We are a small firm that builds sea-going instruments to order, mostly one or two at a time for research institutes and survey contractors.
We need a seabed seismometer that is dropped from a ship, records by itself and comes back to the surface when called.

1. Record ground motion in three directions at right angles, and water pressure, from 4.5 to 100 Hz, for 480 hours unattended.
2. Work at 6,000 m (IP68) and 2 °C, and stand 40 °C on deck.
3. Fall free, and record correctly on slopes of up to 15° in any direction.
4. Leave the seabed on an acoustic command from the ship's 7–15 kHz deck unit, and surface within three hours. The crew must be able to find it by VHF radio and, at night, by a flashing light.
5. Whatever stays on the seabed must be cheap, hold no battery or electronics, and be replaced on deck with hand tools.
6. Stay within 1.6 × 1.1 × 0.6 m, aerial and lifting rope included, and 115 kg in air.
7. Hang complete from one crane hook at 2 g. Crews grab what sticks out: allow 200 N on the heaviest outside unit and 100 N on the others.
8. Run from a nominal 11.1 V at 0.6 W on average. Between dives, recharge within 24 hours and read out without opening the pressure housing. Our deck box gives 12.8 V at 2.5 A, and USB.
9. We expect 30 a year. This is a middle-priced instrument, so tooling must pay for itself at that number.
10. We have a general workshop for machining, sheet metal, welding, plastics and printing. Outside suppliers cast, mould, form, forge, coat, wind springs and assemble circuit boards.

---

**What depth and lift allow**

At 6,000 m the pressure is about 60 MPa. The housing must resist it and also lift everything that comes home. The limits of 115 kg and 0.6 m height then decide the anchor and the place of the release.

| Choice | Option | At the brief's limits | Result |
|---|---|---|---|
| Housing | Glass sphere, 432 mm | 17.7 kg, rated 6,700 m | Chosen |
| | Titanium sphere, same size | 60 × 210 / (2 × 500 MPa) = 12.6 mm wall, 31 kg | 13 kg heavier, twice the spare lift |
| Anchor | Solid steel | 56 kg, 49 kg in water | Chosen |
| | Concrete | 85 kg for the same wet weight | About 130 kg in all |
| Release | Corroding link | No moving seal | Chosen |
| | Motor and hook | A 10 mm shaft is pushed in with 4.7 kN | Seal and thrust bearing for one turn |
| Release's place | Two, beside the sphere | 517 mm high with rope | Chosen |
| | One, under the sphere | Link 64 mm and springs 42 mm in line, less the 18 mm free there: 605 mm | Too high |
| Levelling | Passive gimbal | No power | Chosen |
| | Fixed geophones | At 15° and 4.5 Hz the mass sags g·sin 15° / (2π·4.5)² = 3.2 mm | Travel is about 2 mm |

The sphere displaces 43.3 kg of sea water. After the glass, its contents and the outside units, I estimate 60 N of lift, to be weighed in a tank.

**An anchor that is thrown away**

Two round bars, 100 × 300 mm, give 37 kg of the anchor. They are welded on two 60 × 12 mm flats, which also carry the float's crown. Two 960 mm cross tubes and two 1,200 mm square bars, held by U-bolts, spread the frame. Four open steel rings stand on the bars' ends. On hard ground the frame's outermost feet are its four U-bolts, 556 × 530 mm apart, wide enough for a 15° slope with the centre of mass near 140 mm.

**Holding down a float that shrinks**

A polyethylene hard hat, in two identical halves, protects the glass. It shrinks at depth and creeps, so a rigid tie would go slack. On each side two springs of 30 N/mm, compressed 10 mm, pull one link with 600 N. I expect about 400 N to remain at depth.

The link's bare neck is 14 × 0.5 mm: 600 / 7 = 86 MPa. The transponder drives 1 A from it through the water to a cathode, and it should part in about eight minutes. Acetal bushes and an acetal yoke insulate it. It swings on a pin at each end, so misalignment toward or away from the sphere does not bend it.

The spring seats end in plain noses, which stand in notches on the anchor. The notches are open toward the sphere, so shrinkage cannot wedge them. Under the flange, on each of these sides, a bent heel plate leans on the dome and keeps the pull from rolling the flange.

**Keeping three geophones level**

A brass cradle swings in an aluminium ring, and the ring under the lid of an oil-filled case. Both axes stop at ±20°. The cradle weighs 1.5 kg with its geophones and has its centre of mass about 30 mm under the pivots. At 10° gravity gives 1.5 × 9.81 × 0.03 × sin 10° = 0.08 N·m, less about an eighth for the oil's buoyancy. Bearing friction is well under 0.001 N·m, so no motor is needed.

Silicone oil of 300,000 cSt makes the cradle creep level, with an estimated time constant of 4 s, yet move with its case in the recording band. The level geophones lie 14 mm from the pivots, so the pendulum's own swing adds little to their signal.

**Power and data**

The need is 0.6 W × 480 h = 288 Wh. Six packs hold 6 × 11.1 V × 7.8 Ah = 519 Wh, and I expect 415 Wh at 2 °C. Four channels at 250 samples a second and two bytes fill 3.5 GB of a 20 GB disk.

The disk needs air, so the sphere is held at 0.7 bar absolute. That is about 0.65 bar at 2 °C, against the disk's limit of 0.54, and still clamps the halves with about 4 kN. Pack, supply and charging leads have different plugs, so none fits another's socket.

**Making thirty a year**

| Pieces | Material | Process and what it asks |
|---|---|---|
| Weights, bars, tubes, drums | S235 | Sawn stock, welded, painted; plain ends |
| Keepers and lugs | S235 | Laser, bend, weld, zinc |
| Shell halves | HDPE | Thermoformed, routed, drilled; 3° draft on the crown, rounded corners, one tool |
| Tie, case, heel and crown plates, strap, brackets, cathodes | 316 | Laser, some bent; one thickness each |
| Hand nuts; tie springs | 316 | Turned; coiled |
| Yokes; bushes, hydrophone guard | Acetal | Milled; turned |
| Head block, saddles | PVC | Milled |
| Gimbal case, lid, mounting ring | PVC | Turned |
| Tray, cover, deck | PVC | Routed |
| Gimbal ring; hangers | 6061 | Turned and milled; milled |
| Cradle; pivot screws | Brass; stainless 303 | Turned, then milled |
| Spacers; chassis | 6061; 5052 | Sawn tube; laser and bend |
| Boards | FR4 | Etched, assembled |
| Guard pad; battery pad | EPDM; foam | Cut from sheet |

Bought parts include the glass, relief valve, transponder, transducer, hydrophone, beacon, flasher, links, geophones, bearings, packs, disk and underwater connectors.

**Cables that must let go**

The hydrophone cable is clipped outside the release. The right link's lead hangs free from its last clip. The left one crosses inside the crown, is taped down the dome and slides through a grommet as the yoke moves. Inside the sphere two coiled cords let the upper glass stand beside the lower half with its plugs in.

**Assembly and turnaround**

The gimbal is hung under its lid and lowered into the weighed oil. Ring and case are bedded in the lower glass, and studs hold the stack of tray, packs and deck. The sphere is closed, evacuated and taped, then goes into the hard hat, and the outside units follow. For a new dive the float is set on a fresh anchor. Lock nuts run the yokes down, new links are pinned in, and the nuts are run back. A socket in the crown's wall serves charging, clock setting and readout.

**Check against the brief**

1. Recording: three crossed 4.5 Hz geophones and a hydrophone are fitted; 250 samples a second cover 100 Hz. The 480 hours are met on paper, with 415 Wh for 288; response and mean draw are to be tested.
2. Depth: the glass, its electrical connectors and the outside units are rated for 6,000 m or more, but transponder, transducer and hydrophone have no reserve beyond it. The relief valve's rating is to be confirmed. Whole unit to be tested, cold and at 40 °C.
3. Fall: the anchor's 480 N in water outweigh 60 N of lift, so it sinks; an upright landing is to be tested. Slope: met, ±20° on both axes against 15°. Settling is to be tested.
4. Return: the transducer covers 7–15 kHz; the maker must confirm that the transponder answers the ship's deck unit. With 60 N, 0.3 m² and a drag coefficient of 0.8 it rises at 0.7 m/s, so about 2.5 hours with the release. To be tested. Beacon and flasher are fitted; that they float clear of the water is to be tested too.
5. Left behind: steel, a rubber pad, two link halves, bushes, pins and clips. No battery or electronics, and hand tools suffice: met. That it is cheap isn't shown: its price must be worked out before release.
6. Size: met, 1,395 × 960 × 517 mm of 1,600 × 1,100 × 600 mm. Mass: about 100 kg, to be weighed.
7. Lifting: the strap has 108 MPa at 2 g, against a yield of about 205 MPa. The anchor then pulls 1,100 N against 1,200 N of spring preload, too close to call until springs and anchor are measured. With weak springs, or once the hard hat has crept on deck, the float may lift by about a millimetre, which the springs' stroke allows. With 200 N at the end of the transponder's cap, the near saddle presses with 273 N, 59.5 mm from the rail's root: 273 × 59.5 / (30 × 5² / 6) = 130 MPa, also under that yield. The rope, the plastic shell, the acoustic head's rods, the hydrophone and the aids' brackets are to be tested.
8. Supply: 11.1 V met; 0.6 W to be measured. Charging: 46.8 Ah / 2.5 A = 19 hours at full current; how far the current falls off near the end is to be tested. Readout through the crown socket needs no opening.
9. Cost: not costed. The shell's forming tool is the main one, and it makes 60 halves a year. Whether it pays must be worked out from its quote.
10. Workshop: met. Forming, coating, spring winding and boards go outside; the rest is machining, sheet metal, welding and plastics.

These weak spots stay open:

- Both links must part, and there is no second way to release. One must be added, or the buyer asked to do without; no answer is in yet.
- Spare lift is small, so any added outside weight costs ascent time. Under 42 N the return misses three hours, and outside parts must be lightened.
- The hydrophone guard's acetal loses its grip when warm or crept. Its screw then stands in a groove, and the guard can shift 0.5 mm. It needs a clamp, and the hydrophone, held by its screw's grip alone, a stop.

**Pressure shut in the glass**

If lithium cells vent, on charge or after a leak has wetted them, a sphere with only a sealing screw in its vacuum port can hold pressure and burst beside the crew. That port therefore holds a relief valve, which opens at 0.3 bar above the pressure outside. The sphere is evacuated through the valve's own sealing screw.

What the valve leaves inside can still push the halves apart with 0.03 × π × 202² = 3,850 N. A 12 mm hole in the crown's corner lets a key reach the screw, which is opened before the hard hat is unbolted. Before any sphere is charged or sent down, the valve must be tested for the gas of venting cells and for tightness at 6,000 m.

design.py (build123d, millimetres) builds the pieces and their assembly, and ends with product, the parts list, where each made piece names the folder of its shop programs. Its other words: bodies: what moves as one, the first standing still; joins: how the copies of a body hold; joints: a tree, each at 0 in the pose drawn; holds_by: the pair that keeps a setting, or hand, or load; stops: copies that meet at the end of a range; cables: drawn only; order: each copy with the way it comes from, and how far; show: about six seconds of the product at work; comes_out: pulls right out; yearly: how many are made in a year; spec: the ratings, loads, sizes and flows of such a product; drives: what moves each axis. Part 1 of 3:

FILE: design.py
"""Free-fall, pop-up ocean bottom seismometer: a glass sphere in a yellow hard hat, tied to a steel anchor."""

from functools import cache
from math import acos, asin, atan, atan2, copysign, cos, degrees, hypot, radians, sin, sqrt, tan

from build123d import *


# Anchor
BASE_W, BASE_T, BASE_Y = 60, 12, 90  # two flats that carry the float along its crown
WEIGHT_D, WEIGHT_L, WEIGHT_X = 100, 300, 237
WEIGHT_Z = BASE_T + WEIGHT_D / 2
BASE_L = 2 * WEIGHT_X + 30
TUBE_D, TUBE_WALL, TUBE_L, TUBE_Z = 22, 3, 960, 17
TUBE_X = WEIGHT_X + sqrt(((WEIGHT_D + TUBE_D) / 2) ** 2 - (WEIGHT_Z - TUBE_Z) ** 2)
BAR, BAR_L, BAR_Y, BAR_SHIFT = 20, 1200, 265, -55  # the bars reach further out beside the whip
BAR_TOP = TUBE_Z + TUBE_D / 2 + BAR
DRUM_D, DRUM_WALL, DRUM_H = 100, 4, 45
U_PITCH, U_LEG, U_THREAD = TUBE_D + 6, 46, 22
GUARD_PAD, GUARD_PAD_HOLE = (70, 24, 10), 5.5

# Glass sphere, 17 inch, 6700 m
GLASS_R, GLASS_BORE_R = 216, 202
PORT_HOLE, PORT_FACE_R, PORT_POLAR = 14.2, 215, 33  # the holes close by 0.25 at 6700 m
PORT_SLEEVE_D, PORT_SLEEVE_BORE = 13.8, 12.1  # keeps each M12 shank off the glass
PORT_FLATS, PORT_SEAL, PORT_GROOVE = 27, (17, 2), (2.7, 1.5)
# The halves are held together by 0.7 bar absolute inside, 4 kN; that is 0.65 bar at 2 deg C, and the disk is rated down to 0.54
PORT_AZIMUTHS = (0, 225, 315)  # hydrophone, service connector, relief valve
BED, BED_SPACER_D = 2, 8  # soft sealant, which takes up the sphere's shrinkage at depth, and the rubber pads that set its thickness
ROOM_R = GLASS_BORE_R - BED
SHOCK_PAD, SEAT_PAD, SEAT_PAD_POLAR = 100, 80, 70  # a pad on each pole, and four round each half, one behind each heel plate

# Hard hat
SHELL_R, SHELL_T, SHELL_H = 225, 4, 231
CROWN_R, CROWN_DRAFT, DISH_R, DISH_DRAFT = 156, 3, 90, 25  # radii where each meets the dome
CROWN_FOOT = sqrt(SHELL_R**2 - CROWN_R**2)
FLANGE, FLANGE_SIDE = 560, 164
MOUNT_HOLE, MOUNT_PAIR, MOUNT_R = 11.1, 127, 247.5  # the 17 inch hard hat's mounting pattern
FLOOD_HOLE, FLOOD_R = 6.6, 126
DRAIN_R = 84  # two more in the trough of the dish
VALVE_HOLE, VALVE_HOLE_R = 12, 275  # through the crown's corner, for the key to the relief valve's screw
CABLE_HOLE, CABLE_HOLE_Z = 32, 190
SOCKET_AZIMUTH, SOCKET_Z, SOCKET_HOLE = 150, 196, 16.5  # the service socket
SOCKET_THREAD, SOCKET_NOSE, SOCKET_FLANGE_D, SOCKET_FLANGE_T, SOCKET_BODY_D, SOCKET_BODY_L, SOCKET_SAG = 16, 18, 22, 3, 18, 22, 0.4
SOCKET_NUT, SOCKET_CAP_D, SOCKET_CAP_L, SOCKET_CAP_THREAD = (19, 2.8), 20, 20, 10
EQUATOR = BASE_T + SHELL_H
FLANGE_TOP = EQUATOR + SHELL_T

# Release
PLATE_T = 5
TIE_PLATE_REACH, TIE_EYE, PLATE_SHOULDER, PLATE_HALF = 298, 12, 260, 78
PLATE_BACK = [(234, -22), (222, -PLATE_HALF)]  # follows the dome, where the flange is stiff
PLATE_WINDOW, PLATE_WINDOW_PITCH = 22, 36
ROD_FOOT, ROD_SHORT, ROD_LONG = 140, 140, 315
# A heel plate under each flange leans on the lower dome with 210 N. At 600 N a side the flange then rolls under 1 deg, sinks 1.2 and has 5 MPa
HEEL_T, HEEL_X, HEEL_W, HEEL_TOE_W, HEEL_TOE, HEEL_SET = 4, 232, 60, 24, 14, 1  # bent HEEL_SET degrees short, so that it bears in spite of the holes' play
HEEL_BACK, HEEL_WAIST, HEEL_FRONT, HEEL_HALF = 238, 260, 268, 76
# The link swings along x on a pin at each end: 10 deg cover the anchor's scatter and the hard hat's shrinkage without bending it
LINK_Z, LINK_PITCH, LINK_W, LINK_NECK, LINK_T, LINK_EYE = 142, 40, 24, 14, 0.5, 12  # 86 MPa in the neck at the springs' 600 N; it yields at 3600 N
BOOT_X, BOOT_D, BOOT_L, BOOT_ARM_W = 269, 9, 14, 8  # the anode lead comes down outside the yoke
LINK_PIN_D, LINK_PIN_L, LINK_PIN_HEAD_D, LINK_PIN_HEAD_H, LINK_PIN_HOLE, LINK_PIN_GRIP = 8, 30, 14, 3, 2, 26.5  # ISO 2341 B, in double shear
R_CLIP_WIRE, R_CLIP_L = 1.6, 36  # DIN 11024
BUSH_D, BUSH_FLANGE, BUSH_BORE, LINK_BOSS = 18, 1.5, 8.2, 6  # 8 MPa at 600 N
BUSH_FIT, BUSH_L = LINK_EYE + 0.08, LINK_BOSS + 2 * BUSH_FLANGE
FORK_W, YOKE_GAP = 25, BUSH_L + 2  # the yoke's lugs have 5 MPa under the pin at 600 N
YOKE_L, YOKE_W, YOKE_ARM, YOKE_CORNER, YOKE_INNER_R = 157, 28, 44, 2, 5.5
YOKE_LUG, YOKE_UNDER, YOKE_ROOF, YOKE_END, YOKE_TOP = 11, 8, 14, 21, 36  # under and over its pin
YOKE_POCKET_D, YOKE_POCKET, YOKE_ROD_HOLE, YOKE_TRAVEL = 23, 5, 12, 8  # it floats 1 each way on its springs, as far as the noses can shift across
YOKE_Z = LINK_Z + LINK_PITCH
# Two springs of 30 N/mm pull each link with 600 N, and 1200 N when they are solid. At depth the hard hat is 2.1 shorter and has crept,
# which leaves 400 N a link against 60 N of buoyancy
SPRING_WIRE, SPRING_D, SPRING_COILS, SPRING_FREE, SPRING_L = 3.5, 22, 7, 52, 42
SPRING_Z = YOKE_Z + YOKE_UNDER + YOKE_POCKET - SPRING_L
HAND_NUT_D, HAND_NUT_SEAT, HAND_NUT_COLLAR, HAND_NUT_FLATS, HAND_NUT_THREAD = 22, 31, 6, 19, 23
SPRING_PILOT_D, SPRING_PILOT_H = 14.5, 4
HAND_NUT_L = HAND_NUT_SEAT + SPRING_PILOT_H
NOSE_D, NOSE_L, NOSE_LEAD = 14, 17, 3  # the hand nut's plain nose guides the float, and is free to sink by the springs' whole stroke of 10
KEEPER_T, KEEPER_SLANT, KEEPER_FOOT, KEEPER_TOE, KEEPER_TAP = 5, 10, 44, 14, 18
FLAT_R, FLAT_W = 48.5, 50  # flats on the weight, under the keeper's feet
SHELF_Z, SHELF_BACK, SHELF_FRONT, LUG_W, LUG_HOLE = 123, 224, 262, 24, 8.4
LUG_H = LINK_Z - SHELF_Z - KEEPER_T
# The noses stand in notches that are open toward the sphere: neither shrinkage nor a float that rolls about one link can wedge them
GUIDE_W, GUIDE_PLAY = NOSE_D + 2, 1.5
CATHODE_W, CATHODE_L, CATHODE_T, CATHODE_Y, CATHODE_Z, CATHODE_TAP = 14, 44, 2, -30, 19, 14

# Cables and what holds them
CABLE_D, LEAD_D, BEND_RATIO = 6, 5, 3.5
TAPE_W, TAPE_T, TAPE_SPAN = 50, 0.5, (14, 30)  # over the left release lead, between these elevations
CLIP_W, CLIP_T, CLIP_GRIP, CLIP_HOLE = 10, 1.2, 2.6, 4.4
FLANGE_CLIP_AT, FLANGE_CLIP_TURN, RAIL_CLIPS_AT, LEAD_CLIP_AT = (200, -133), 125, [(299, -55), (299, 70)], (290, 133)
TIE_W, TIE_T, TIE_HEAD = 4.8, 1.3, (5.6, 8, 7.9)
CAP_TIE_Y, CAP_TIE_TURNS, PLUG_TIE_TURNS = 200, (90, 190, 285), (110, 190)  # where the cables lie round the cap and round the far head rod
IN_LINE_D, IN_LINE_Z, IN_LINE_L, PLUG_TIE_PITCH = 16, 317, 50, 30  # the hydrophone's in-line plug

# Acoustic head
BLOCK_X0, BLOCK_X1, BLOCK_W, BLOCK_T, BLOCK_Z, BLOCK_CORNER = 236, 396, 152, 30, 386, 6
RIDGE_W, RIDGE_H, BLOCK_TAP = 22, 22, 14
HEAD_X, HEAD_D, HEAD_H, HEAD_FLANGE_D, HEAD_FLANGE_T = 327, 110, 62, 136, 8
HEAD_PCD, HEAD_SCREWS, HEAD_STUB_D, HEAD_STUB_L = 124, 12, 56, 50
BLOCK_BORE = HEAD_STUB_D + 1
RIDGE_TOP = BLOCK_Z + BLOCK_T + RIDGE_H
STRAP_W, STRAP_T, STRAP_SCREW_Y, ROPE_Y, ROPE_HOLE = 28, 10, 16, 90, 8  # 54 MPa under the whole unit's weight, a quarter of its yield
CROWN_PLATE_R, CROWN_PLATE_W, CROWN_PLATE_T, CROWN_PLATE_ARC = 124, 18, 10, 64
STRIP_T = 2
STAY_W, STAY_EYE, STAY_KNEE, STAY_HEEL, STAY_HOLES = 28, 54, 148, 228, (55, 90)
CROWN_TOP = EQUATOR + SHELL_H

# Transponder and hydrophone
CASE_D, CASE_X, CASE_Y0, CASE_Y1, CASE_CAP_D, CASE_CAP_L = 64, 290, -122, 160, 72, 85
CASE_SPIGOT_D, CASE_SPIGOT_L = 50, 24
CASE_GROOVE_D, CASE_GROOVE_W, GUARD_SCREW_L = 42, 7, 16  # the guard's screw stands in a groove of the solid spigot, and keeps the guard on when its acetal is warm or has crept
RAIL_W, SADDLE_T, SADDLE_L, SADDLE_PLAY = 30, 3, 20, 0.5
RAIL_Y0, RAIL_Y1 = CASE_Y0 + SADDLE_PLAY, CASE_Y1 - SADDLE_PLAY  # the saddles stand between the shoulders of guard and cap
CASE_Z = FLANGE_TOP + PLATE_T + SADDLE_T + CASE_D / 2
GUARD_STEPS = ((74, 130), (66, 146), (56, 160))  # diameter, and how far it reaches from the transponder
GUARD_EDGE = 2
GUARD_CHAMBER, GUARD_SCREWS, GUARD_FLOODS, GUARD_FLOOD_D = 100, (12, 116), (45, 75), 12
GUARD_VENTS, GUARD_VENT_D = (CASE_SPIGOT_L + 5, GUARD_CHAMBER - 5), 8  # on top, at both ends of the chamber, so that it vents at either tilt
HYDROPHONE_D, HYDROPHONE_OUT = 44, 22

# Beacon and flasher
AID_D, WRAP_T, AID_CLAMP_X = 43, 1, 62
BEACON_X0, BEACON_X1, WHIP_X, FLASHER_X0, FLASHER_X1, FLASHER_COLLAR, BEACON_CAP = -345, 95, -850, -297, 95, 44, 22
FERRULE_X, FERRULE_D, FERRULE_RIB_D, FERRULE_RIB_W, FERRULE_PITCH, FERRULE_RIBS = -710, 13.5, 16, 5, 9, 4
WRAP_L, BEACON_WRAPS = 56, (BEACON_X0, -110, 38)
BRACKET_W, BRACKET_T, BRACKET_WEB, BRACKET_FOOT_ANGLE, BRACKET_TOE, BRACKET_Z = 24, 3, 75, 37, 12, 184
BEACON_REACH, BEACON_DROP, FLASHER_REACH, FLASHER_DROP = 47, 6, 54, 32
BAND_W, BAND_T = 12, 0.7
END_THREAD, END_DEPTH = 20, 12  # the sealed units' ends screw in

# Gimbal, measured from its centre
GIMBAL_Z, GIMBAL_RANGE = -89, 20
GEOPHONE_D, GEOPHONE_L, GEOPHONE_BORE = 25.4, 36, 25.5
CRADLE_D, CRADLE_TOP, CRADLE_BOTTOM = 50, 29, -84
LEVEL_Z, LEVEL_TURN = 14, 45  # the level geophones lie just over and under the pivots, which move with the ground
UPRIGHT_TOP, UPRIGHT_ROOM_D, UPRIGHT_ROOM_H, UPRIGHT_LEAD_D, UPRIGHT_LEAD_Z = -44, 20, 10, 5, -38
UPRIGHT_Z = UPRIGHT_TOP - GEOPHONE_L / 2
RING_R, RING_H, EDGE = 43, 22, 0.5
RING_BORE_R = (CRADLE_D / 2 + (RING_H / 2 - EDGE) * sin(radians(GIMBAL_RANGE))) / cos(radians(GIMBAL_RANGE))  # stops the cradle
LID_GAP = (RING_R - EDGE) * sin(radians(GIMBAL_RANGE)) + RING_H / 2 * cos(radians(GIMBAL_RANGE))  # stops the ring
BEARING_D, BEARING_BORE, BEARING_W, BEARING_RELIEF = 15, 6, 5, 12  # 696
PIVOT_JOURNAL, PIVOT_THREAD, PIVOT_HEAD_D, PIVOT_HEAD_H, PIVOT_SLOT, PILOT = 16, 7, 8.5, 3, 1.5, 3
PIVOT_TAP = PIVOT_THREAD + 1.5
SHIM_D, SHIM_T = 14.8, 1  # on each axis one bearing lies on a shim, and the other on a wave washer that takes up all play with 20 N
WAVE_D, WAVE_BORE, WAVE_T = 14.6, 12.2, 0.2
SEAT_DEPTH = BEARING_W + SHIM_T
INNER_HEAD = CRADLE_D / 2 - PILOT + PIVOT_JOURNAL
OUTER_HEAD = RING_R - PILOT + PIVOT_JOURNAL
HANGER_X, HANGER_T, HANGER_W, HANGER_EARS, HANGER_EAR_T, HANGER_SCREW_Y = 52, 12, 24, 50, 8, 20
POT_R, POT_BORE_R, POT_RIM_R, POT_RIM_T, POT_FLOOR = 69, 64, 82, 12, -91
OIL_LEVEL = 12  # 1.08 L, under 0.19 L of air: 1.4 bar absolute when it is 40 K warmer
LID_SPIGOT, LID_T, LID_DOME_R, LID_DOME_H, LID_BOSS_R, LID_BOSS_T, LID_SCREW_R, FILL_X = 10, 14, 33, 20, 40, 16, 75, 22
LID_TAP, DOWEL_D, DOWEL_L, DOWEL_HOLE, FEEDTHROUGH_D, FEEDTHROUGH_PINS = 10, 3, 10, 6, 8, 2.2
SEAL_CORD, SEAL_GROOVE_R, SEAL_GROOVE_W = 3, 61.6, 4.15
POT_TOP = LID_GAP + LID_SPIGOT
LID_TOP = POT_TOP + LID_T
LID_CEILING = LID_GAP + LID_DOME_H
BOSS_TOP = LID_CEILING + LID_BOSS_T

# Batteries and decks, measured from the sphere's centre
MOUNT_RING_Z, MOUNT_RING_H, MOUNT_RING_BORE_R, STUD_R, STUD_L, PACKS = -135, 15, 128, 138, 140, 6
RING_SPACER_POLAR, CASE_SPACER_POLAR = 50, 14
TRAY_R, TRAY_T, TRAY_POCKET = 158, 8, 3
TRAY_BORE_R = POT_R + 0.3  # pilots the gimbal case
CELL_D, PACK_ROWS, PACK_COLUMNS, PACK_H, PACK_R, PACK_VOLTS = 18.6, 3, 3, 69, 118, 11.1
PACK_POCKET = (PACK_ROWS * CELL_D + 0.6, PACK_COLUMNS * CELL_D + 0.6, CELL_D / 2 + 0.3)
SPACER_D, SPACER_WALL, SPACER_LONG, SPACER_SHORT = 10, 2, 73, 25
COVER_T, COVER_BORE_R, FOAM_T, FOAM_RADII, LEAD_HOLE, LEAD_R = 4, 86, 10, (92, 130), 12, 106
DECK_R, DECK_T = 150, 6
TRAY_Z = MOUNT_RING_Z + MOUNT_RING_H
COVER_Z = TRAY_Z + TRAY_T + SPACER_LONG
PACK_Z = TRAY_Z + TRAY_T - TRAY_POCKET
DECK_Z = COVER_Z + COVER_T + SPACER_SHORT
DECK_TOP = DECK_Z + DECK_T
DECK_SLOT_X, DECK_SLOT, DECK_HOLE_X, DECK_WINDOW_Y, DECK_WINDOW = 76, (84, 12), -76, 108, 50
DRYER_X, DRYER, TIE_HOLE = -108, (30, 80, 16), 6
GAUGE_AT, DECK_CLIPS_AT = (-70, -90), [(60, -95), (-60, 95)]

# Recorder
BOARD_T, BOARD_HOLE, BOARD_MARGIN, STANDOFF_H = 1.6, 3.2, 5, 10
RECORDER, POWER_BOARD, POWER_X = (120, 90), (40, 100), 106
CHASSIS_L, CHASSIS_W, CHASSIS_H, CHASSIS_FOOT, CHASSIS_T, CHASSIS_SCREWS, CHASSIS_WINDOW = 96, 104, 40, 20, 1.5, (70, 128), 40
DISK, DISK_HOLES, DISK_SHIFT = (100, 70, 9.5), (76.6, 61.7), 2.3  # 2.5 inch drive, SFF-8201: the first holes are 14 from the connector's end
BOARD_Z = DECK_TOP + STANDOFF_H
RECORDER_PLUGS = {"geophones": (-54, 22), "hydrophone": (-54, 3), "service": (-54, -14), "disk": (54, 12), "usb": (54, -18), "supply": (54, -30.5)}
PACK_PLUGS = [(-12, 13 * (k - 2.5)) for k in range(PACKS)]
POWER_OUT, CHARGE_IN = (13, -30), (13, 30)

# Standard parts: across flats or head diameter, and heights
HEX = {4: 7, 5: 8, 6: 10, 8: 13, 10: 16, 12: 18}
BOLT_HEAD = {6: 4, 8: 5.3, 10: 6.4}
NUT_H = {10: 8.4}
LOCK_NUT_H = {4: 5, 5: 6.2, 6: 7, 10: 11.4}
CAP_HEAD = {3: 5.5, 4: 7, 5: 8.5, 6: 10}
KEY = {3: 2.5, 4: 3, 5: 4, 6: 5}
WASHER = {3: (3.2, 7, 0.5), 4: (4.3, 9, 0.8), 5: (5.3, 10, 1), 6: (6.4, 12, 1.6), 8: (8.4, 16, 1.6), 10: (10.5, 20, 2), 12: (13, 24, 2.5)}
PITCH = {3: 0.5, 4: 0.7, 5: 0.8, 6: 1, 8: 1.25, 10: 1.5, 12: 1.75}
CLEAR = {3: 3.4, 4: 4.5, 5: 5.5, 6: 6.6, 8: 9, 10: 11}

UP, DOWN = (0, 0, 1), (0, 0, -1)
STANDING = (Align.CENTER, Align.CENTER, Align.MIN)
HANGING = (Align.CENTER, Align.CENTER, Align.MAX)
SIDES = (1, -1)


def at(point, way):
    """The place at a point whose z axis points that way."""
    return Plane(origin=point, z_dir=way).location


def polar(r, angle):
    return r * cos(radians(angle)), r * sin(radians(angle))


def grid(width, depth):
    return [(i * width / 2, j * depth / 2) for i in SIDES for j in SIDES]


def board_holes(size):
    return grid(size[0] - 2 * BOARD_MARGIN, size[1] - 2 * BOARD_MARGIN)


def bores(places, d, depth):
    """Flat-bottomed holes, each sunk along -z of its place."""
    return [place * Pos(0, 0, -depth) * Solid.make_cylinder(d / 2, depth + 1) for place in places]


def tap_drill(d):
    return {8: 6.8, 12: 10.2}.get(d, round(d - PITCH[d], 1))


def tapped(places, d, depth):
    """Blind threads, with the tap drill's hole about one and a half pitches deeper."""
    return bores(places, d, depth) + bores(places, tap_drill(d), depth + 3 * PITCH[d] - 0.3 * tap_drill(d))


def bent_section(plane, line, t):
    """The section of a strip that is bent along a middle line, with an inside radius of one thickness."""
    with BuildSketch(plane) as section:
        with BuildLine():
            FilletPolyline(*line, radius=1.5 * t)
            offset(amount=t / 2, side=Side.LEFT, closed=True)
        make_face()
        with BuildLine():
            FilletPolyline(*line, radius=1.5 * t)
            offset(amount=t / 2, side=Side.RIGHT, closed=True)
        make_face()
    return section.sketch


def turned(*corners):
    """A half section (r, z), to be revolved about z."""
    with BuildSketch(Plane.XZ) as section:
        with BuildLine():
            Polyline(*corners, close=True)
        make_face()
    return section.sketch


def skin(r0, r1, z0, z1):
    """The half section of a spherical layer between two heights."""
    with BuildSketch(Plane.XZ) as section:
        Circle(r1)
        Circle(r0, mode=Mode.SUBTRACT)
        with Locations((0, z0)):
            Rectangle(2 * r1, z1 - z0, align=(Align.MIN, Align.MIN), mode=Mode.INTERSECT)
    return section.sketch


# ---------------------------------------------------------------- anchor

KEEPER_WAY = Vector(cos(radians(KEEPER_SLANT)), 0, sin(radians(KEEPER_SLANT)))
KEEPER_SEATS = [at(KEEPER_WAY * FLAT_R + Vector(0, s * MOUNT_PAIR / 2), KEEPER_WAY) for s in SIDES]
WEIGHT_FLATS = [Pos(s * MOUNT_PAIR / 2, 0, FLAT_R) for s in SIDES]
U_HOLES = [side * TUBE_X - BAR_SHIFT + leg * U_PITCH / 2 for side in SIDES for leg in SIDES]


def make_weight():
    with BuildPart() as weight:
        Cylinder(WEIGHT_D / 2, WEIGHT_L, rotation=(0, 90, 0))
        with Locations(*WEIGHT_FLATS):
            Box(FLAT_W, WEIGHT_D, WEIGHT_D, align=STANDING, mode=Mode.SUBTRACT)
        add(tapped(WEIGHT_FLATS, 8, KEEPER_TAP), mode=Mode.SUBTRACT)
    return weight.part


def make_base_bar():
    with BuildPart() as bar:
        Box(BASE_L, BASE_W, BASE_T)
    return bar.part


def make_tube(d, wall, length):
    with BuildPart() as tube:
        with BuildSketch():
            Circle(d / 2)
            Circle(d / 2 - wall, mode=Mode.SUBTRACT)
        extrude(amount=length)
    return tube.part


def make_cross_tube():
    return make_tube(TUBE_D, TUBE_WALL, TUBE_L)


def make_drum():
    return make_tube(DRUM_D, DRUM_WALL, DRUM_H)


def make_long_bar():
    with BuildPart() as bar:
        Box(BAR_L, BAR, BAR)
        with Locations(*[(x, 0) for x in U_HOLES]):
            Hole(CLEAR[6] / 2)
    return bar.part


def make_u_bolt():
    with BuildPart() as bolt:
        with BuildLine(Plane.XZ) as path:
            Line((-U_PITCH / 2, U_LEG), (-U_PITCH / 2, 0))
            CenterArc((0, 0), U_PITCH / 2, 180, 180)
            Line((U_PITCH / 2, 0), (U_PITCH / 2, U_LEG))
        with BuildSketch(Plane(origin=(-U_PITCH / 2, 0, U_LEG))):
            Circle(3)
        sweep(path=path.wire())
    return bolt.part


def make_guard_pad():
    """Covers the ends of the U-bolt beside the beacon."""
    with BuildPart() as pad:
        with BuildSketch():
            RectangleRounded(*GUARD_PAD[:2], 8)
            with GridLocations(U_PITCH, 0, 2, 1):
                Circle(GUARD_PAD_HOLE / 2, mode=Mode.SUBTRACT)
        extrude(amount=GUARD_PAD[2])
    return pad.part


def keeper_line():
    """The middle line (x, z) about the weight's axis, along the shelf and down a foot."""
    x, z = polar(FLAT_R + KEEPER_T / 2, KEEPER_SLANT)
    toe, shelf = polar(KEEPER_TOE, KEEPER_SLANT - 90), SHELF_Z + KEEPER_T / 2 - WEIGHT_Z
    return [(SHELF_BACK - WEIGHT_X, shelf), (x - (shelf - z) * tan(radians(KEEPER_SLANT)), shelf), (x + toe[0], z + toe[1])]


def guide_notches():
    """Measured from the shelf's back edge."""
    with BuildSketch() as notches:
        with GridLocations(0, MOUNT_PAIR, 1, 2):
            SlotOverall(2 * (MOUNT_R + NOSE_D / 2 + GUIDE_PLAY - SHELF_BACK), GUIDE_W)
    return notches.sketch


def make_keeper():
    """A shelf over the weight: two feet are bolted down, two notches guide the hand nuts, and the lugs between them take the link."""
    back = Pos(SHELF_BACK - WEIGHT_X, 0, SHELF_Z - WEIGHT_Z)
    with BuildPart() as keeper:
        with Locations(back):
            Box(SHELF_FRONT - SHELF_BACK, MOUNT_PAIR, KEEPER_T, align=(Align.MIN, Align.CENTER, Align.MIN))
        for s in SIDES:
            extrude(bent_section(Plane.XZ.offset(s * MOUNT_PAIR / 2), keeper_line(), KEEPER_T), KEEPER_FOOT / 2, both=True)
        add(bores([seat * Pos(0, 0, KEEPER_T) for seat in KEEPER_SEATS], CLEAR[8], KEEPER_T + 1), mode=Mode.SUBTRACT)
        extrude(back * guide_notches(), KEEPER_T, mode=Mode.SUBTRACT)
    return keeper.part


def make_keeper_lug():
    with BuildPart() as lug:
        with BuildSketch():
            Circle(LUG_W / 2)
            Rectangle(LUG_W, LUG_H, align=(Align.CENTER, Align.MAX))
            Circle(LUG_HOLE / 2, mode=Mode.SUBTRACT)
        extrude(amount=KEEPER_T)
    return lug.part


# ---------------------------------------------------------------- hard hat

FLANGE_CORNERS = [(Rot(0, 0, turn) * Pos(FLANGE / 2, s * FLANGE_SIDE / 2)).position for turn in range(0, 360, 90) for s in (-1, 1)]
FLANGE_HOLES = [(Rot(0, 0, turn) * Pos(MOUNT_R, s * MOUNT_PAIR / 2)).position for turn in range(0, 360, 90) for s in (-1, 0, 1)]
FLOOD_HOLES = [polar(FLOOD_R, turn) for turn in range(0, 360, 90)]
DRAIN_HOLES = [(0, s * DRAIN_R) for s in SIDES]
DISH_FOOT = sqrt(SHELL_R**2 - DISH_R**2)
LEAD_WAY = (-BOOT_X, 0)
CLIP_HOLES = [(FLANGE_CLIP_AT[0], s * FLANGE_CLIP_AT[1]) for s in SIDES]  # either half fits either way up


def crown_radius(z):
    return CROWN_R - (z - CROWN_FOOT) * tan(radians(CROWN_DRAFT))


FOOT_AZIMUTH = degrees(asin(sin(radians(BRACKET_FOOT_ANGLE)) / cos(radians(CROWN_DRAFT))))
FOOT_Y, FOOT_X = polar(crown_radius(BRACKET_Z), FOOT_AZIMUTH)
BRACKET_SEAT = Pos(0, FOOT_Y, BRACKET_Z) * Rot(degrees(atan(tan(radians(CROWN_DRAFT)) / cos(radians(FOOT_AZIMUTH)))), 0, 0)
BRACKET_FEET = [at((s * FOOT_X, 0, 0), (s * sin(radians(BRACKET_FOOT_ANGLE)), cos(radians(BRACKET_FOOT_ANGLE)), 0)) for s in SIDES]
CABLE_HOLES = [at((s * (CROWN_R + 2), 0, CABLE_HOLE_Z), (s, 0, 0)) for s in SIDES]
SOCKET_SEAT = Rot(0, 0, SOCKET_AZIMUTH) * Pos(crown_radius(SOCKET_Z), 0, SOCKET_Z) * Rot(0, 90 - CROWN_DRAFT, 0)


def shell_section(inset, reach):
    """The half section of all that lies under the shell's outside, or under a face inset from it."""
    dome, top, level = SHELL_R - inset, SHELL_H - inset, SHELL_T - inset
    crown = lambda z: crown_radius(z) - inset / cos(radians(CROWN_DRAFT))
    dish = lambda z: DISH_R + (z - DISH_FOOT) * tan(radians(DISH_DRAFT)) + inset / cos(radians(DISH_DRAFT))
    with BuildSketch(Plane.XZ) as section:
        Circle(dome)
        Polygon((dish(120), 120), (crown(120), 120), (crown(top), top), (dish(top), top), align=None)
        with Locations((0, level)):
            Rectangle(reach, SHELL_H, align=(Align.MIN, Align.MIN), mode=Mode.INTERSECT)
            Rectangle(reach, 20, align=(Align.MIN, Align.MAX))
        for near, radius in (((SHELL_R, level), 6 + inset), ((CROWN_R, CROWN_FOOT), 10 + inset), ((CROWN_R, top), 20 - inset), ((dish(top), top), 18 - inset), ((DISH_R, DISH_FOOT), 10 + inset)):
            fillet(section.vertices().sort_by_distance(near)[0], radius)
    return section.sketch


def make_shell_half():
    with BuildPart() as shell:
        revolve(shell_section(0, FLANGE), Axis.Z)
        revolve(shell_section(SHELL_T, FLANGE), Axis.Z, mode=Mode.SUBTRACT)
        with BuildSketch():
            Polygon(*FLANGE_CORNERS, align=None)
            with Locations(*FLANGE_HOLES, LEAD_WAY):
                Circle(MOUNT_HOLE / 2, mode=Mode.SUBTRACT)
            with Locations(*CLIP_HOLES):
                Circle(CLEAR[4] / 2, mode=Mode.SUBTRACT)
            with Locations(*DRAIN_HOLES):
                Circle(FLOOD_HOLE / 2, mode=Mode.SUBTRACT)
        extrude(amount=SHELL_H + 1, mode=Mode.INTERSECT)
        add(bores([Pos(x, y, SHELL_H) for x, y in FLOOD_HOLES], FLOOD_HOLE, SHELL_T + 1), mode=Mode.SUBTRACT)
        add(bores(CABLE_HOLES, CABLE_HOLE, 14), mode=Mode.SUBTRACT)
        add(bores([SOCKET_SEAT], SOCKET_HOLE, SHELL_T + 1), mode=Mode.SUBTRACT)
        add(bores([PORTS[2] * Pos(0, 0, VALVE_HOLE_R - PORT_FACE_R)], VALVE_HOLE, 20), mode=Mode.SUBTRACT)
        add(bores([BRACKET_SEAT * foot for foot in BRACKET_FEET], CLEAR[6], SHELL_T + 1), mode=Mode.SUBTRACT)
    return shell.part


SOCKET_SHOULDER = -SHELL_T - SOCKET_SAG


def make_service_socket():
    """Put through the crown from inside; its lead is moulded on at the side."""
    with BuildPart() as body:
        with Locations((0, 0, SOCKET_SHOULDER)):
            Cylinder(SOCKET_THREAD / 2, SOCKET_NOSE - SOCKET_SHOULDER, align=STANDING)
            Cylinder(SOCKET_FLANGE_D / 2, SOCKET_FLANGE_T, align=HANGING)
            Cylinder(SOCKET_BODY_D / 2, SOCKET_BODY_L, align=HANGING)
        fillet(body.edges().sort_by(Axis.Z)[0], 3)
    return body.part


def make_socket_nut():
    with BuildPart() as nut:
        add(hexagon(*SOCKET_NUT))
        Hole(SOCKET_THREAD / 2)
    return nut.part


def make_service_cap():
    with BuildPart() as cap:
        Cylinder(SOCKET_CAP_D / 2, SOCKET_CAP_L, align=STANDING)
        fillet(cap.edges().sort_by(Axis.Z)[-1], 3)
        Cylinder(SOCKET_THREAD / 2, SOCKET_CAP_THREAD, align=STANDING, mode=Mode.SUBTRACT)
    return cap.part


# ---------------------------------------------------------------- release

def plate_outline(corners, window, windows):
    with BuildSketch() as plate:
        Polygon(*corners, align=None)
        fillet(plate.vertices(), 5)
        with Locations(*[(MOUNT_R, s * MOUNT_PAIR / 2) for s in (-1, 0, 1)]):
            Circle(CLEAR[10] / 2, mode=Mode.SUBTRACT)
        with Locations(*windows):
            Circle(window / 2, mode=Mode.SUBTRACT)
    return plate.sketch


def make_tie_plate():
    """Spreads the rods' pull over the flange; its eye takes the tag line."""
    half = [*PLATE_BACK, (PLATE_SHOULDER, -PLATE_HALF), (TIE_PLATE_REACH, -10)]
    with BuildPart() as plate:
        extrude(plate_outline(half + [(x, -y) for x, y in half[::-1]], TIE_EYE, [(TIE_PLATE_REACH - TIE_EYE, 0)]), PLATE_T)
        add(bores([Pos(BOOT_X, 0, PLATE_T)], CLEAR[10], PLATE_T), mode=Mode.SUBTRACT)
    return plate.part


RAIL_THREADS = [Pos(x, y, PLATE_T) for x, y in (*RAIL_CLIPS_AT, LEAD_CLIP_AT)]


def case_plate_outline():
    inner, outer = CASE_X - RAIL_W / 2, CASE_X + RAIL_W / 2
    half = [*PLATE_BACK, (PLATE_SHOULDER, -PLATE_HALF), (inner, -PLATE_HALF - 12)]
    rail = [(inner, RAIL_Y0), (outer, RAIL_Y0), (outer, RAIL_Y1), (inner, RAIL_Y1)]
    return plate_outline(half + rail + [(x, -y) for x, y in half[::-1]], PLATE_WINDOW, [(inner + 3, k * PLATE_WINDOW_PITCH) for k in (-1, 0, 1)])


def make_case_plate():
    """The tie plate of the head's side, with a rail for the transponder, and the cables' clips under it."""
    with BuildPart() as plate:
        extrude(case_plate_outline(), PLATE_T)
        add(bores(RAIL_THREADS, 4, PLATE_T), mode=Mode.SUBTRACT)
    return plate.part


HEEL_KNEE = Vector(HEEL_X, -SHELL_T - HEEL_T / 2)
HEEL_SLANT = degrees(acos((SHELL_R + HEEL_T / 2) / HEEL_KNEE.length) - atan2(HEEL_KNEE.Y, HEEL_KNEE.X))  # the leg is a tangent to the dome
HEEL_TIP = Vector(SHELL_R + HEEL_T / 2, -HEEL_TOE).rotate(Axis.Z, -HEEL_SLANT)
HEEL_LINE = [(HEEL_FRONT, HEEL_KNEE.Y), (HEEL_KNEE.X, HEEL_KNEE.Y), (HEEL_TIP.X, HEEL_TIP.Y)]
HEEL_TAPER = (HEEL_TIP - HEEL_KNEE).length - 4 * HEEL_T


def heel_flat():
    half = [(HEEL_BACK, HEEL_HALF), (HEEL_FRONT, HEEL_HALF), (HEEL_FRONT, HEEL_W / 2), (HEEL_WAIST, HEEL_TOE_W / 2)]
    with BuildSketch() as flat:
        Polygon(*[(x, -y) for x, y in half], *half[::-1], align=None)
        fillet(flat.vertices(), 5)
        with Locations(*[(MOUNT_R, s * MOUNT_PAIR / 2) for s in SIDES]):
            Circle(WASHER[10][0] / 2, mode=Mode.SUBTRACT)
    return flat.sketch


def heel_corners():
    """What is cut off both sides of the leg; x runs from its tip toward the knee."""
    with BuildSketch() as corners:
        Polygon((0, HEEL_TOE_W / 2), (HEEL_TAPER, HEEL_W / 2), (0, HEEL_W / 2), align=None)
        mirror(about=Plane.XZ)
    return corners.sketch


def make_heel_plate():
    """Clamped under the flange by the rods; its leg bears on the dome, and keeps the ties' pull from rolling the flange."""
    leg = Plane((HEEL_TIP.X, 0, HEEL_TIP.Y), (sin(radians(HEEL_SLANT)), 0, cos(radians(HEEL_SLANT))), (cos(radians(HEEL_SLANT)), 0, -sin(radians(HEEL_SLANT))))
    with BuildPart() as heel:
        extrude(bent_section(Plane.XZ, [(MOUNT_R, HEEL_KNEE.Y), *HEEL_LINE[1:]], HEEL_T), HEEL_W / 2, both=True)
        extrude(leg * heel_corners(), HEEL_T, both=True, mode=Mode.SUBTRACT)
        extrude(Pos(0, 0, HEEL_KNEE.Y) * heel_flat(), HEEL_T / 2, both=True)
    return heel.part


def make_cable_bush():
    """Slit, and laid round the left release lead once its 9 mm plug has passed the hole; a lip at each end keeps it in. The lead slides in it as the yoke moves."""
    grip = PLATE_T + 2 * SHELL_T
    with BuildPart() as bush:
        Cylinder(8, 2, align=STANDING)
        Cylinder(CLEAR[10] / 2, grip, align=HANGING)
        with Locations((0, 0, -grip)):
            Cylinder(6.5, 2, align=HANGING)
        Hole(3.25)
    return bush.part


CATHODE_SEAT = Plane((YOKE_W / 2, CATHODE_Y, CATHODE_Z), (0, 1, 0), (1, 0, 0)).location
YOKE_PIN = at((0, FORK_W / 2, 0), (0, 1, 0))


def yoke_outline():
    """Seen along x, about the link's pin."""
    haunch = FORK_W / 2, YOKE_ROOF + 1
    half = [(FORK_W / 2, -YOKE_LUG), haunch, (YOKE_ARM, YOKE_UNDER), (YOKE_L / 2, YOKE_UNDER), (YOKE_L / 2, YOKE_END), (YOKE_ARM, YOKE_END), (FORK_W / 2 + 3, YOKE_TOP)]
    with BuildSketch() as outline:
        Polygon(*half, *[(-y, z) for y, z in half[::-1]], align=None)
        for corners, radius in (((haunch, half[5]), YOKE_INNER_R), ((half[0], half[4], half[6]), YOKE_CORNER)):
            fillet([outline.vertices().sort_by_distance((s * y, z))[0] for y, z in corners for s in SIDES], radius)
        with Locations((0, -YOKE_LUG)):
            SlotOverall(2 * (YOKE_LUG + YOKE_ROOF), YOKE_GAP, rotation=90, mode=Mode.SUBTRACT)
    return outline.sketch


def make_yoke():
    """Rides on the two tie springs; the link hangs in its fork, and the cathode on its face."""
    with BuildPart() as yoke:
        extrude(Plane.YZ * yoke_outline(), YOKE_W / 2, both=True)
        with Locations(*[at((0, s * MOUNT_PAIR / 2, YOKE_UNDER), DOWN) for s in SIDES]):
            CounterBoreHole(YOKE_ROD_HOLE / 2, YOKE_POCKET_D / 2, YOKE_POCKET)
        add(bores([YOKE_PIN], BUSH_BORE, FORK_W), mode=Mode.SUBTRACT)
        add(tapped([CATHODE_SEAT], 5, CATHODE_TAP), mode=Mode.SUBTRACT)
    return yoke.part


NOSE_PROFILE = [(NOSE_D / 2 - NOSE_LEAD, 0), (NOSE_D / 2, NOSE_LEAD), (NOSE_D / 2, NOSE_L), (HAND_NUT_D / 2, NOSE_L)]


def make_hand_nut():
    """Seats a tie spring. Greased, and set once on the bench so that 37 of the spring show with a link in place; its thread ends 6 further on."""
    r, pilot = HAND_NUT_D / 2, SPRING_PILOT_D / 2
    with BuildPart() as nut:
        revolve(turned((0, 0), *NOSE_PROFILE, (r, HAND_NUT_SEAT), (pilot, HAND_NUT_SEAT), (pilot, HAND_NUT_L - EDGE), (pilot - EDGE, HAND_NUT_L), (0, HAND_NUT_L)), Axis.Z)
        with PolarLocations(HAND_NUT_FLATS / 2, 2):
            Box(r, HAND_NUT_D, HAND_NUT_SEAT - HAND_NUT_COLLAR, align=(Align.MIN, Align.CENTER, Align.MIN), mode=Mode.SUBTRACT)
        add(tapped([Pos(0, 0, HAND_NUT_L)], 10, HAND_NUT_THREAD), mode=Mode.SUBTRACT)
    return nut.part


def make_tie_spring():
    return make_tube(SPRING_D, SPRING_WIRE, SPRING_L)


BUSH_PROFILE = [(BUSH_FIT / 2 - EDGE, BUSH_L), (BUSH_FIT / 2, BUSH_L - EDGE), (BUSH_FIT / 2, BUSH_FLANGE), (BUSH_D / 2, BUSH_FLANGE)]


def make_insulating_bush():
    """Pressed into the link's eye, and standing out of it on both sides; it turns on the pin."""
    with BuildPart() as bush:
        revolve(turned((BUSH_BORE / 2, 0), (BUSH_BORE / 2, BUSH_L), *BUSH_PROFILE, (BUSH_D / 2, 0)), Axis.Z)
    return bush.part


def make_link_half(boot):
    """Half of a corroding link, from its eye to the middle of the bare neck at -y. The upper half has an arm with the anode lead's boot."""
    half = [(LINK_W / 2, 0), (LINK_W / 2, -BUSH_D / 2), (LINK_NECK / 2, 3 - LINK_PITCH / 2), (LINK_NECK / 2, -LINK_PITCH / 2)]
    with BuildPart() as link:
        with BuildSketch():
            Circle(LINK_W / 2)
            Polygon(*[(-x, y) for x, y in half], *half[::-1], align=None)
            if boot:
                Rectangle(BOOT_X - MOUNT_R, BOOT_ARM_W, align=(Align.MIN, Align.CENTER))
        extrude(amount=LINK_T / 2, both=True)
        Cylinder(BUSH_D / 2, LINK_BOSS)
        Hole(LINK_EYE / 2)
        if boot:
            with Locations((BOOT_X - MOUNT_R, 0)):
                Cylinder(BOOT_D / 2, BOOT_L, rotation=(90, 0, 0))
    return link.part


def make_link_pin():
    with BuildPart() as pin:
        Cylinder(LINK_PIN_D / 2, LINK_PIN_L, align=HANGING)
        Cylinder(LINK_PIN_HEAD_D / 2, LINK_PIN_HEAD_H, align=STANDING)
        chamfer([pin.edges().sort_by(Axis.Z)[k] for k in (0, -1)], 1)
        with Locations((0, 0, -LINK_PIN_GRIP)):
            Cylinder(LINK_PIN_HOLE / 2, LINK_PIN_HEAD_D, rotation=(0, 90, 0), mode=Mode.SUBTRACT)
    return pin.part


def make_link_clip():
    """An R-clip: the straight leg lies in the pin's cross hole, and the other bows round the pin."""
    grip, loop, bend, y = (LINK_PIN_D + R_CLIP_WIRE) / 2 + 0.05, 2.4 * R_CLIP_WIRE, 2 * R_CLIP_WIRE, 3.2 * R_CLIP_WIRE
    x = sqrt((grip + bend) ** 2 - y**2)
    back = -x - sqrt((bend + loop) ** 2 - (y - loop) ** 2)
    f, g, tip = loop / (loop + bend), grip / (grip + bend), R_CLIP_L + back - loop - R_CLIP_WIRE / 2
    with BuildPart() as clip:
        with BuildLine() as wire:
            last = Line((tip, 0), (back, 0))
            for end in ((back - f * (x + back), loop + f * (y - loop)), (-g * x, g * y), (g * x, g * y), (x + 0.77 * bend, y - 0.64 * bend)):
                last = TangentArc(last @ 1, end, tangent=last % 1)
        with BuildSketch(Plane((tip, 0, 0), z_dir=(-1, 0, 0))):
            Circle(R_CLIP_WIRE / 2)
        sweep(path=wire.line)
    return clip.part


def make_cathode():
    with BuildPart() as cathode:
        with BuildSketch():
            with Locations((0, (CATHODE_W - CATHODE_L) / 2)):
                SlotOverall(CATHODE_L, CATHODE_W, rotation=90)
            Circle(CLEAR[5] / 2, mode=Mode.SUBTRACT)
        extrude(amount=CATHODE_T)
    return cathode.part


# ---------------------------------------------------------------- cable clips and ties

CAP_BUNDLE = [(polar((CASE_CAP_D + d) / 2, turn), d / 2) for d, turn in zip((CABLE_D, LEAD_D, LEAD_D), CAP_TIE_TURNS)]
PLUG_BUNDLE = [(polar((10 + d) / 2, turn), d / 2) for d, turn in zip((IN_LINE_D, LEAD_D), PLUG_TIE_TURNS)]


def clip_eye(d):
    """Where a P-clip holds its cable, from its screw."""
    return -d / 2 - 8, d / 2 + CLIP_T


def make_p_clip(d):
    (x, z), r, bend, upper = clip_eye(d), (d + CLIP_T) / 2, 1 + CLIP_T / 2, CLIP_GRIP - CLIP_T / 2
    fall = degrees(asin((z - upper - bend) / (r + bend)))
    knee = x + polar(r + bend, fall)[0]
    with BuildPart() as clip:
        with BuildLine(Plane.XZ) as path:
            Line((CLIP_W / 2, CLIP_T / 2), (x, CLIP_T / 2))
            CenterArc((x, z), r, -90, -270 - fall)
            CenterArc((knee, upper + bend), bend, 180 - fall, 90 + fall)
            Line((knee, upper), (CLIP_W / 2, upper))
        with BuildSketch(Plane((CLIP_W / 2, 0, CLIP_T / 2), (0, 1, 0), (-1, 0, 0))):
            Rectangle(CLIP_W, CLIP_T)
        sweep(path=path.line)
        Hole(CLIP_HOLE / 2)
        fillet(clip.edges().filter_by(Axis.Z).group_by(Axis.X)[-1], 0.4 * CLIP_W)
    return clip.part


def girth(circles, off):
    """What a taut band encloses, that runs anticlockwise round circles (centre, radius) at a distance."""
    circles = [(Vector(centre), r + off) for centre, r in circles]
    spans = list(zip(circles, circles[1:] + circles[:1]))
    normals = [degrees(atan2((b - a).Y, (b - a).X) - acos((ra - rb) / (b - a).length)) for (a, ra), (b, rb) in spans]
    with BuildSketch() as inside:
        with BuildLine():
            for ((a, ra), (b, rb)), normal, after in zip(spans, normals, normals[1:] + normals[:1]):
                Line(a + polar(ra, normal), b + polar(rb, normal))
                CenterArc(b, rb, normal, (after - normal) % 360)
        make_face()
    return inside.sketch


def make_bundle_tie(circles, head_turn):
    """A cable tie, drawn tight; its head lies on the first circle, which is on the axis."""
    with BuildPart() as tie:
        extrude(girth(circles, TIE_T), TIE_W / 2, both=True)
        with PolarLocations(circles[0][1], 1, head_turn):
            Box(*TIE_HEAD, align=(Align.MIN, Align.CENTER, Align.CENTER))
        extrude(girth(circles, 0), TIE_W, both=True, mode=Mode.SUBTRACT)
    return tie.part


def make_cap_tie():
    return make_bundle_tie([circle for held in CAP_BUNDLE for circle in (((0, 0), CASE_CAP_D / 2), held)], 140)


def make_plug_tie():
    return make_bundle_tie([((0, 0), 5), *PLUG_BUNDLE], 290)


def make_lead_tape():
    """Lies on the dome, and over the left release lead."""
    lead = SHELL_R + LEAD_D / 2
    with BuildPart() as tape:
        with BuildSketch():
            for off, mode in ((TAPE_T, Mode.ADD), (0, Mode.SUBTRACT)):
                Circle(SHELL_R + off, mode=mode)
                with Locations((lead, 0)):
                    Circle(LEAD_D / 2 + off, mode=mode)
                    Rectangle(LEAD_D, LEAD_D + 2 * off, align=(Align.MAX, Align.CENTER), mode=mode)
            with Locations((SHELL_R, 0)):
                Rectangle(TAPE_W, TAPE_W, mode=Mode.INTERSECT)
        revolve(axis=Axis((0, 0, 0), (0, -1, 0)), revolution_arc=TAPE_SPAN[1] - TAPE_SPAN[0])
    return tape.part

# ---------------------------------------------------------------- acoustic head

HEAD_HOLES = [polar(HEAD_PCD / 2, (k + 0.5) * 360 / HEAD_SCREWS) for k in range(HEAD_SCREWS)]
STAY_SCREW_X = BLOCK_X0 + RIDGE_W / 2
STAY_LINE = [(x, z + STRIP_T / 2) for x, z in ((-STAY_EYE, STRAP_T), (STAY_KNEE, STRAP_T), (STAY_HEEL, RIDGE_TOP - CROWN_TOP), (BLOCK_X0 + RIDGE_W, RIDGE_TOP - CROWN_TOP))]


def make_head_block():
    with BuildPart() as block:
        with BuildSketch():
            with Locations(((BLOCK_X0 + BLOCK_X1) / 2, 0)):
                RectangleRounded(BLOCK_X1 - BLOCK_X0, BLOCK_W, BLOCK_CORNER)
            with Locations((HEAD_X, 0)):
                Circle(BLOCK_BORE / 2, mode=Mode.SUBTRACT)
            with Locations(*[(MOUNT_R, s * MOUNT_PAIR / 2) for s in SIDES]):
                Circle(WASHER[10][0] / 2, mode=Mode.SUBTRACT)
        extrude(amount=BLOCK_T + RIDGE_H)
        with Locations((BLOCK_X0 + RIDGE_W, 0, BLOCK_T)):
            Box(BLOCK_W, BLOCK_W, RIDGE_H, align=(Align.MIN, Align.CENTER, Align.MIN), mode=Mode.SUBTRACT)
        add(tapped([Pos(HEAD_X + x, y, BLOCK_T) for x, y in HEAD_HOLES], 5, BLOCK_TAP), mode=Mode.SUBTRACT)
        add(tapped([Pos(STAY_SCREW_X, 0, BLOCK_T + RIDGE_H)], 6, BLOCK_TAP), mode=Mode.SUBTRACT)
    return block.part


def make_transducer():
    with BuildPart() as head:
        Cylinder(HEAD_D / 2, HEAD_H, align=STANDING)
        fillet(head.edges().sort_by(Axis.Z)[-1], 6)
        Cylinder(HEAD_FLANGE_D / 2, HEAD_FLANGE_T, align=STANDING)
        Cylinder(HEAD_STUB_D / 2, HEAD_STUB_L, align=HANGING)
        with Locations(*HEAD_HOLES):
            Hole(CLEAR[5] / 2)
    return head.part


def make_transducer_plug():
    with BuildPart() as plug:
        Cylinder(18, 32, align=HANGING)
        fillet(plug.edges().sort_by(Axis.Z)[0], 6)
    return plug.part


def make_crown_strap():
    with BuildPart() as strap:
        with BuildSketch():
            SlotCenterToCenter(2 * FLOOD_R, STRAP_W, rotation=90)
            with GridLocations(0, 2 * FLOOD_R, 1, 2):
                Circle(CLEAR[6] / 2, mode=Mode.SUBTRACT)
            with GridLocations(0, 2 * STRAP_SCREW_Y, 1, 2):
                Circle(2.5, mode=Mode.SUBTRACT)
            with GridLocations(0, 2 * ROPE_Y, 1, 2):
                Circle(ROPE_HOLE / 2, mode=Mode.SUBTRACT)
        extrude(amount=STRAP_T)
    return strap.part


def make_crown_plate():
    """Lies inside the crown, and spreads a strap bolt's pull along it."""
    with BuildPart() as plate:
        with BuildSketch():
            with BuildLine(mode=Mode.PRIVATE) as middle:
                CenterArc((0, 0), CROWN_PLATE_R, 90 - CROWN_PLATE_ARC / 2, CROWN_PLATE_ARC)
            SlotArc(middle.wire(), CROWN_PLATE_W)
            with Locations((0, FLOOD_R)):
                Circle(CLEAR[6] / 2, mode=Mode.SUBTRACT)
        extrude(amount=CROWN_PLATE_T)
    return plate.part


def make_head_bracket():
    """Stays the head block against the crown strap."""
    with BuildPart() as stay:
        extrude(bent_section(Plane.XZ, STAY_LINE, STRIP_T), STAY_EYE, both=True)
        with BuildSketch():
            Circle(STAY_EYE / 2)
            Rectangle(BLOCK_X1, STAY_W, align=(Align.MIN, Align.CENTER))
            with GridLocations(0, 2 * STRAP_SCREW_Y, 1, 2):
                Circle(CLEAR[5] / 2, mode=Mode.SUBTRACT)
            with Locations(*[(x, 0) for x in (STAY_SCREW_X, *STAY_HOLES)]):
                Circle(CLEAR[6] / 2, mode=Mode.SUBTRACT)
        extrude(amount=SHELL_H, both=True, mode=Mode.INTERSECT)
    return stay.part


# ---------------------------------------------------------------- transponder, hydrophone and recovery aids

def make_transponder():
    length = CASE_Y1 - CASE_Y0
    low, high = GUARD_SCREWS[0] - CASE_GROOVE_W / 2, GUARD_SCREWS[0] + CASE_GROOVE_W / 2
    with BuildPart() as case:
        Cylinder(CASE_D / 2, length, align=HANGING)
        Cylinder(CASE_SPIGOT_D / 2, CASE_SPIGOT_L, align=STANDING)
        revolve(turned((CASE_GROOVE_D / 2, low), (CASE_D / 2, low), (CASE_D / 2, high), (CASE_GROOVE_D / 2, high)), Axis.Z, mode=Mode.SUBTRACT)
        add(bores([at((0, 0, -length), DOWN)], END_THREAD, END_DEPTH + 2), mode=Mode.SUBTRACT)
    return case.part


def make_transponder_cap():
    with BuildPart() as cap:
        Cylinder(CASE_CAP_D / 2, CASE_CAP_L, align=HANGING)
        chamfer(cap.edges().filter_by(GeomType.CIRCLE), 4)
        with Locations((0, 0, -CASE_CAP_L)), PolarLocations(17, 3, 90):
            Cylinder(8, 18, align=HANGING)
        Cylinder(END_THREAD / 2, END_DEPTH, align=STANDING)
    return cap.part


def make_saddle():
    with BuildPart() as saddle:
        with BuildSketch():
            with Locations((0, -CASE_D / 2 - SADDLE_T)):
                Rectangle(RAIL_W, CASE_D / 2, align=(Align.CENTER, Align.MIN))
            Circle(CASE_D / 2, mode=Mode.SUBTRACT)
        extrude(amount=SADDLE_L / 2, both=True)
    return saddle.part


GUARD_L = GUARD_STEPS[-1][1]
GUARD_BORES = (CASE_SPIGOT_D + 0.3, HYDROPHONE_D + 0.3)


def under_guard(z):
    return at((0, -GUARD_STEPS[0][0] / 2, z), (0, -1, 0))


def over_guard(z):
    return Rot(0, 0, 180) * under_guard(z)


def make_hydrophone_guard():
    """A flooded sleeve on the transponder's spigot: water comes in from below, and the air leaves on top."""
    with BuildPart() as guard:
        for d, length in GUARD_STEPS:
            Cylinder(d / 2, length, align=STANDING)
        chamfer([edge for edge in guard.edges().filter_by(GeomType.CIRCLE) if (2 * edge.radius, round(edge.arc_center.Z)) in (*GUARD_STEPS, (GUARD_STEPS[0][0], 0))], GUARD_EDGE)
        seat, nose = (d / 2 for d in GUARD_BORES)
        revolve(turned((0, 0), (seat + 1, 0), (seat, 1), (seat, GUARD_CHAMBER), (nose, GUARD_CHAMBER), (nose, GUARD_L - 1), (nose + 1, GUARD_L), (0, GUARD_L)), Axis.Z, mode=Mode.SUBTRACT)
        add(bores(map(under_guard, GUARD_SCREWS), 6, 20), mode=Mode.SUBTRACT)
        add(bores(map(under_guard, GUARD_FLOODS), GUARD_FLOOD_D, 20), mode=Mode.SUBTRACT)
        add(bores(map(over_guard, GUARD_VENTS), GUARD_VENT_D, 20), mode=Mode.SUBTRACT)
    return guard.part


def make_hydrophone():
    with BuildPart() as hydrophone:
        Cylinder(HYDROPHONE_D / 2, 78, align=HANGING)
        chamfer(hydrophone.edges().sort_by(Axis.Z)[-1], 3)
        Cylinder(16, 135, align=HANGING)
        fillet(hydrophone.edges().sort_by(Axis.Z)[0], 12)
        Cylinder(5, 10, align=STANDING)
    return hydrophone.part


def bracket_line(reach):
    """Middle line (x, y) of a hat bracket whose feet lie on the crown and whose web's face stands at y = reach."""
    out, along = polar(BRACKET_T / 2, 90 - BRACKET_FOOT_ANGLE), polar(BRACKET_TOE, -BRACKET_FOOT_ANGLE)
    x, y = FOOT_X + out[0], out[1]
    half = [(BRACKET_WEB, reach - BRACKET_T / 2), (BRACKET_WEB, y + (x - BRACKET_WEB) * tan(radians(BRACKET_FOOT_ANGLE))), (x + along[0], y + along[1])]
    return [(-x, y) for x, y in half[::-1]] + half


def bracket_cranks(reach):
    """Between these two y the legs run down to the web's height."""
    return bracket_line(reach)[1][1] + 5, reach - 7


def make_aid_bracket(reach, drop):
    (y0, y1), half = bracket_cranks(reach), BRACKET_W / 2
    with BuildPart() as bracket:
        extrude(bent_section(Plane.XY, bracket_line(reach), BRACKET_T), drop + BRACKET_W, both=True)
        with BuildSketch(Plane.YZ):
            Polygon((-20, -half), (y0, -half), (y1, -half - drop), (reach + 1, -half - drop), (reach + 1, half - drop), (y1, half - drop), (y0, half), (-20, half), align=None)
        extrude(amount=CROWN_R, both=True, mode=Mode.INTERSECT)
        add(bores([foot * Pos(0, 0, BRACKET_T) for foot in BRACKET_FEET], CLEAR[6], BRACKET_T + 1), mode=Mode.SUBTRACT)
    return bracket.part


def make_beacon_bracket():
    return make_aid_bracket(BEACON_REACH, BEACON_DROP)


def make_flasher_bracket():
    return make_aid_bracket(FLASHER_REACH, FLASHER_DROP)


def make_hose_clamp(r, back, half):
    """A worm-drive clamp drawn tight round a tube of radius r and a rail whose far face lies at y = -back."""
    tangent = polar(r, degrees(atan2(-back, half) + acos(r / hypot(half, back))))
    with BuildSketch() as held:
        with BuildLine():
            Polyline((-tangent[0], tangent[1]), (-half, -back), (half, -back), tangent)
            ThreePointArc(tangent, (0, r), (-tangent[0], tangent[1]))
        make_face()
    with BuildPart() as clamp:
        with BuildSketch():
            offset(held.face(), BAND_T)
        extrude(amount=BAND_W / 2, both=True)
        extrude(held.face(), BAND_W, both=True, mode=Mode.SUBTRACT)
    return clamp.part


def make_clamp_worm():
    with BuildPart() as worm:
        Box(18, 9, BAND_W + 2, align=(Align.CENTER, Align.MIN, Align.CENTER))
        fillet(worm.faces().sort_by(Axis.Y)[-1].edges().filter_by(Axis.X), 4)
        with BuildSketch(Plane.YZ):
            with Locations((4.5, 0)):
                RegularPolygon(3.5, 6, major_radius=False)
        extrude(amount=15)
    return worm.part


def make_round(d, length, edge=0.0):
    with BuildPart() as rod:
        Cylinder(d / 2, length, align=STANDING)
        if edge:
            fillet(rod.edges().sort_by(Axis.Z)[-1], edge)
    return rod.part


def make_aid_body(length, open_ends):
    """The sealed case of the beacon or the flasher."""
    with BuildPart() as body:
        Cylinder(AID_D / 2, length, align=STANDING)
        add(bores([at((0, 0, 0), DOWN), Pos(0, 0, length)][:open_ends], END_THREAD, END_DEPTH + 2), mode=Mode.SUBTRACT)
    return body.part


def make_aid_end(d, length, edge, tapped_end=False):
    with BuildPart() as end:
        add(make_round(d, length, edge))
        Cylinder(END_THREAD / 2, END_DEPTH, align=HANGING)
        if tapped_end:
            add(bores([Pos(0, 0, length)], END_THREAD, END_DEPTH + 2), mode=Mode.SUBTRACT)
    return end.part


def make_beacon_whip():
    length = BEACON_X0 - WHIP_X
    with BuildPart() as whip:
        revolve(turned((0, -END_DEPTH), (END_THREAD / 2, -END_DEPTH), (END_THREAD / 2, 0), (AID_D / 2 - 2, 0), (AID_D / 2 - 2, 35), (7, 68), (6, 340), (4, length), (0, length)), Axis.Z)
        with Locations((0, 0, BEACON_X0 - FERRULE_X)):
            Cylinder(FERRULE_D / 2, FERRULE_RIBS * FERRULE_PITCH)
            with Locations(*[(0, 0, (k - (FERRULE_RIBS - 1) / 2) * FERRULE_PITCH) for k in range(FERRULE_RIBS)]):
                Cylinder(FERRULE_RIB_D / 2, FERRULE_RIB_W)
    return whip.part


# ---------------------------------------------------------------- glass sphere

PORTS = [Rot(0, 0, azimuth) * Rot(0, PORT_POLAR, 0) * Pos(0, 0, PORT_FACE_R) for azimuth in PORT_AZIMUTHS]
PORT_INSIDE = PORT_FACE_R - GLASS_BORE_R + 4  # from the spot face to the plastic washer's flat
SEAT_PADS = [Rot(0, 0, turn) * Rot(0, SEAT_PAD_POLAR, 0) for turn in range(0, 360, 90)]
RING_SPACERS, CASE_SPACERS = ([Rot(0, 0, turn) * Rot(0, 180 - angle, 0) for turn in range(30, 360, 120)] for angle in (RING_SPACER_POLAR, CASE_SPACER_POLAR))
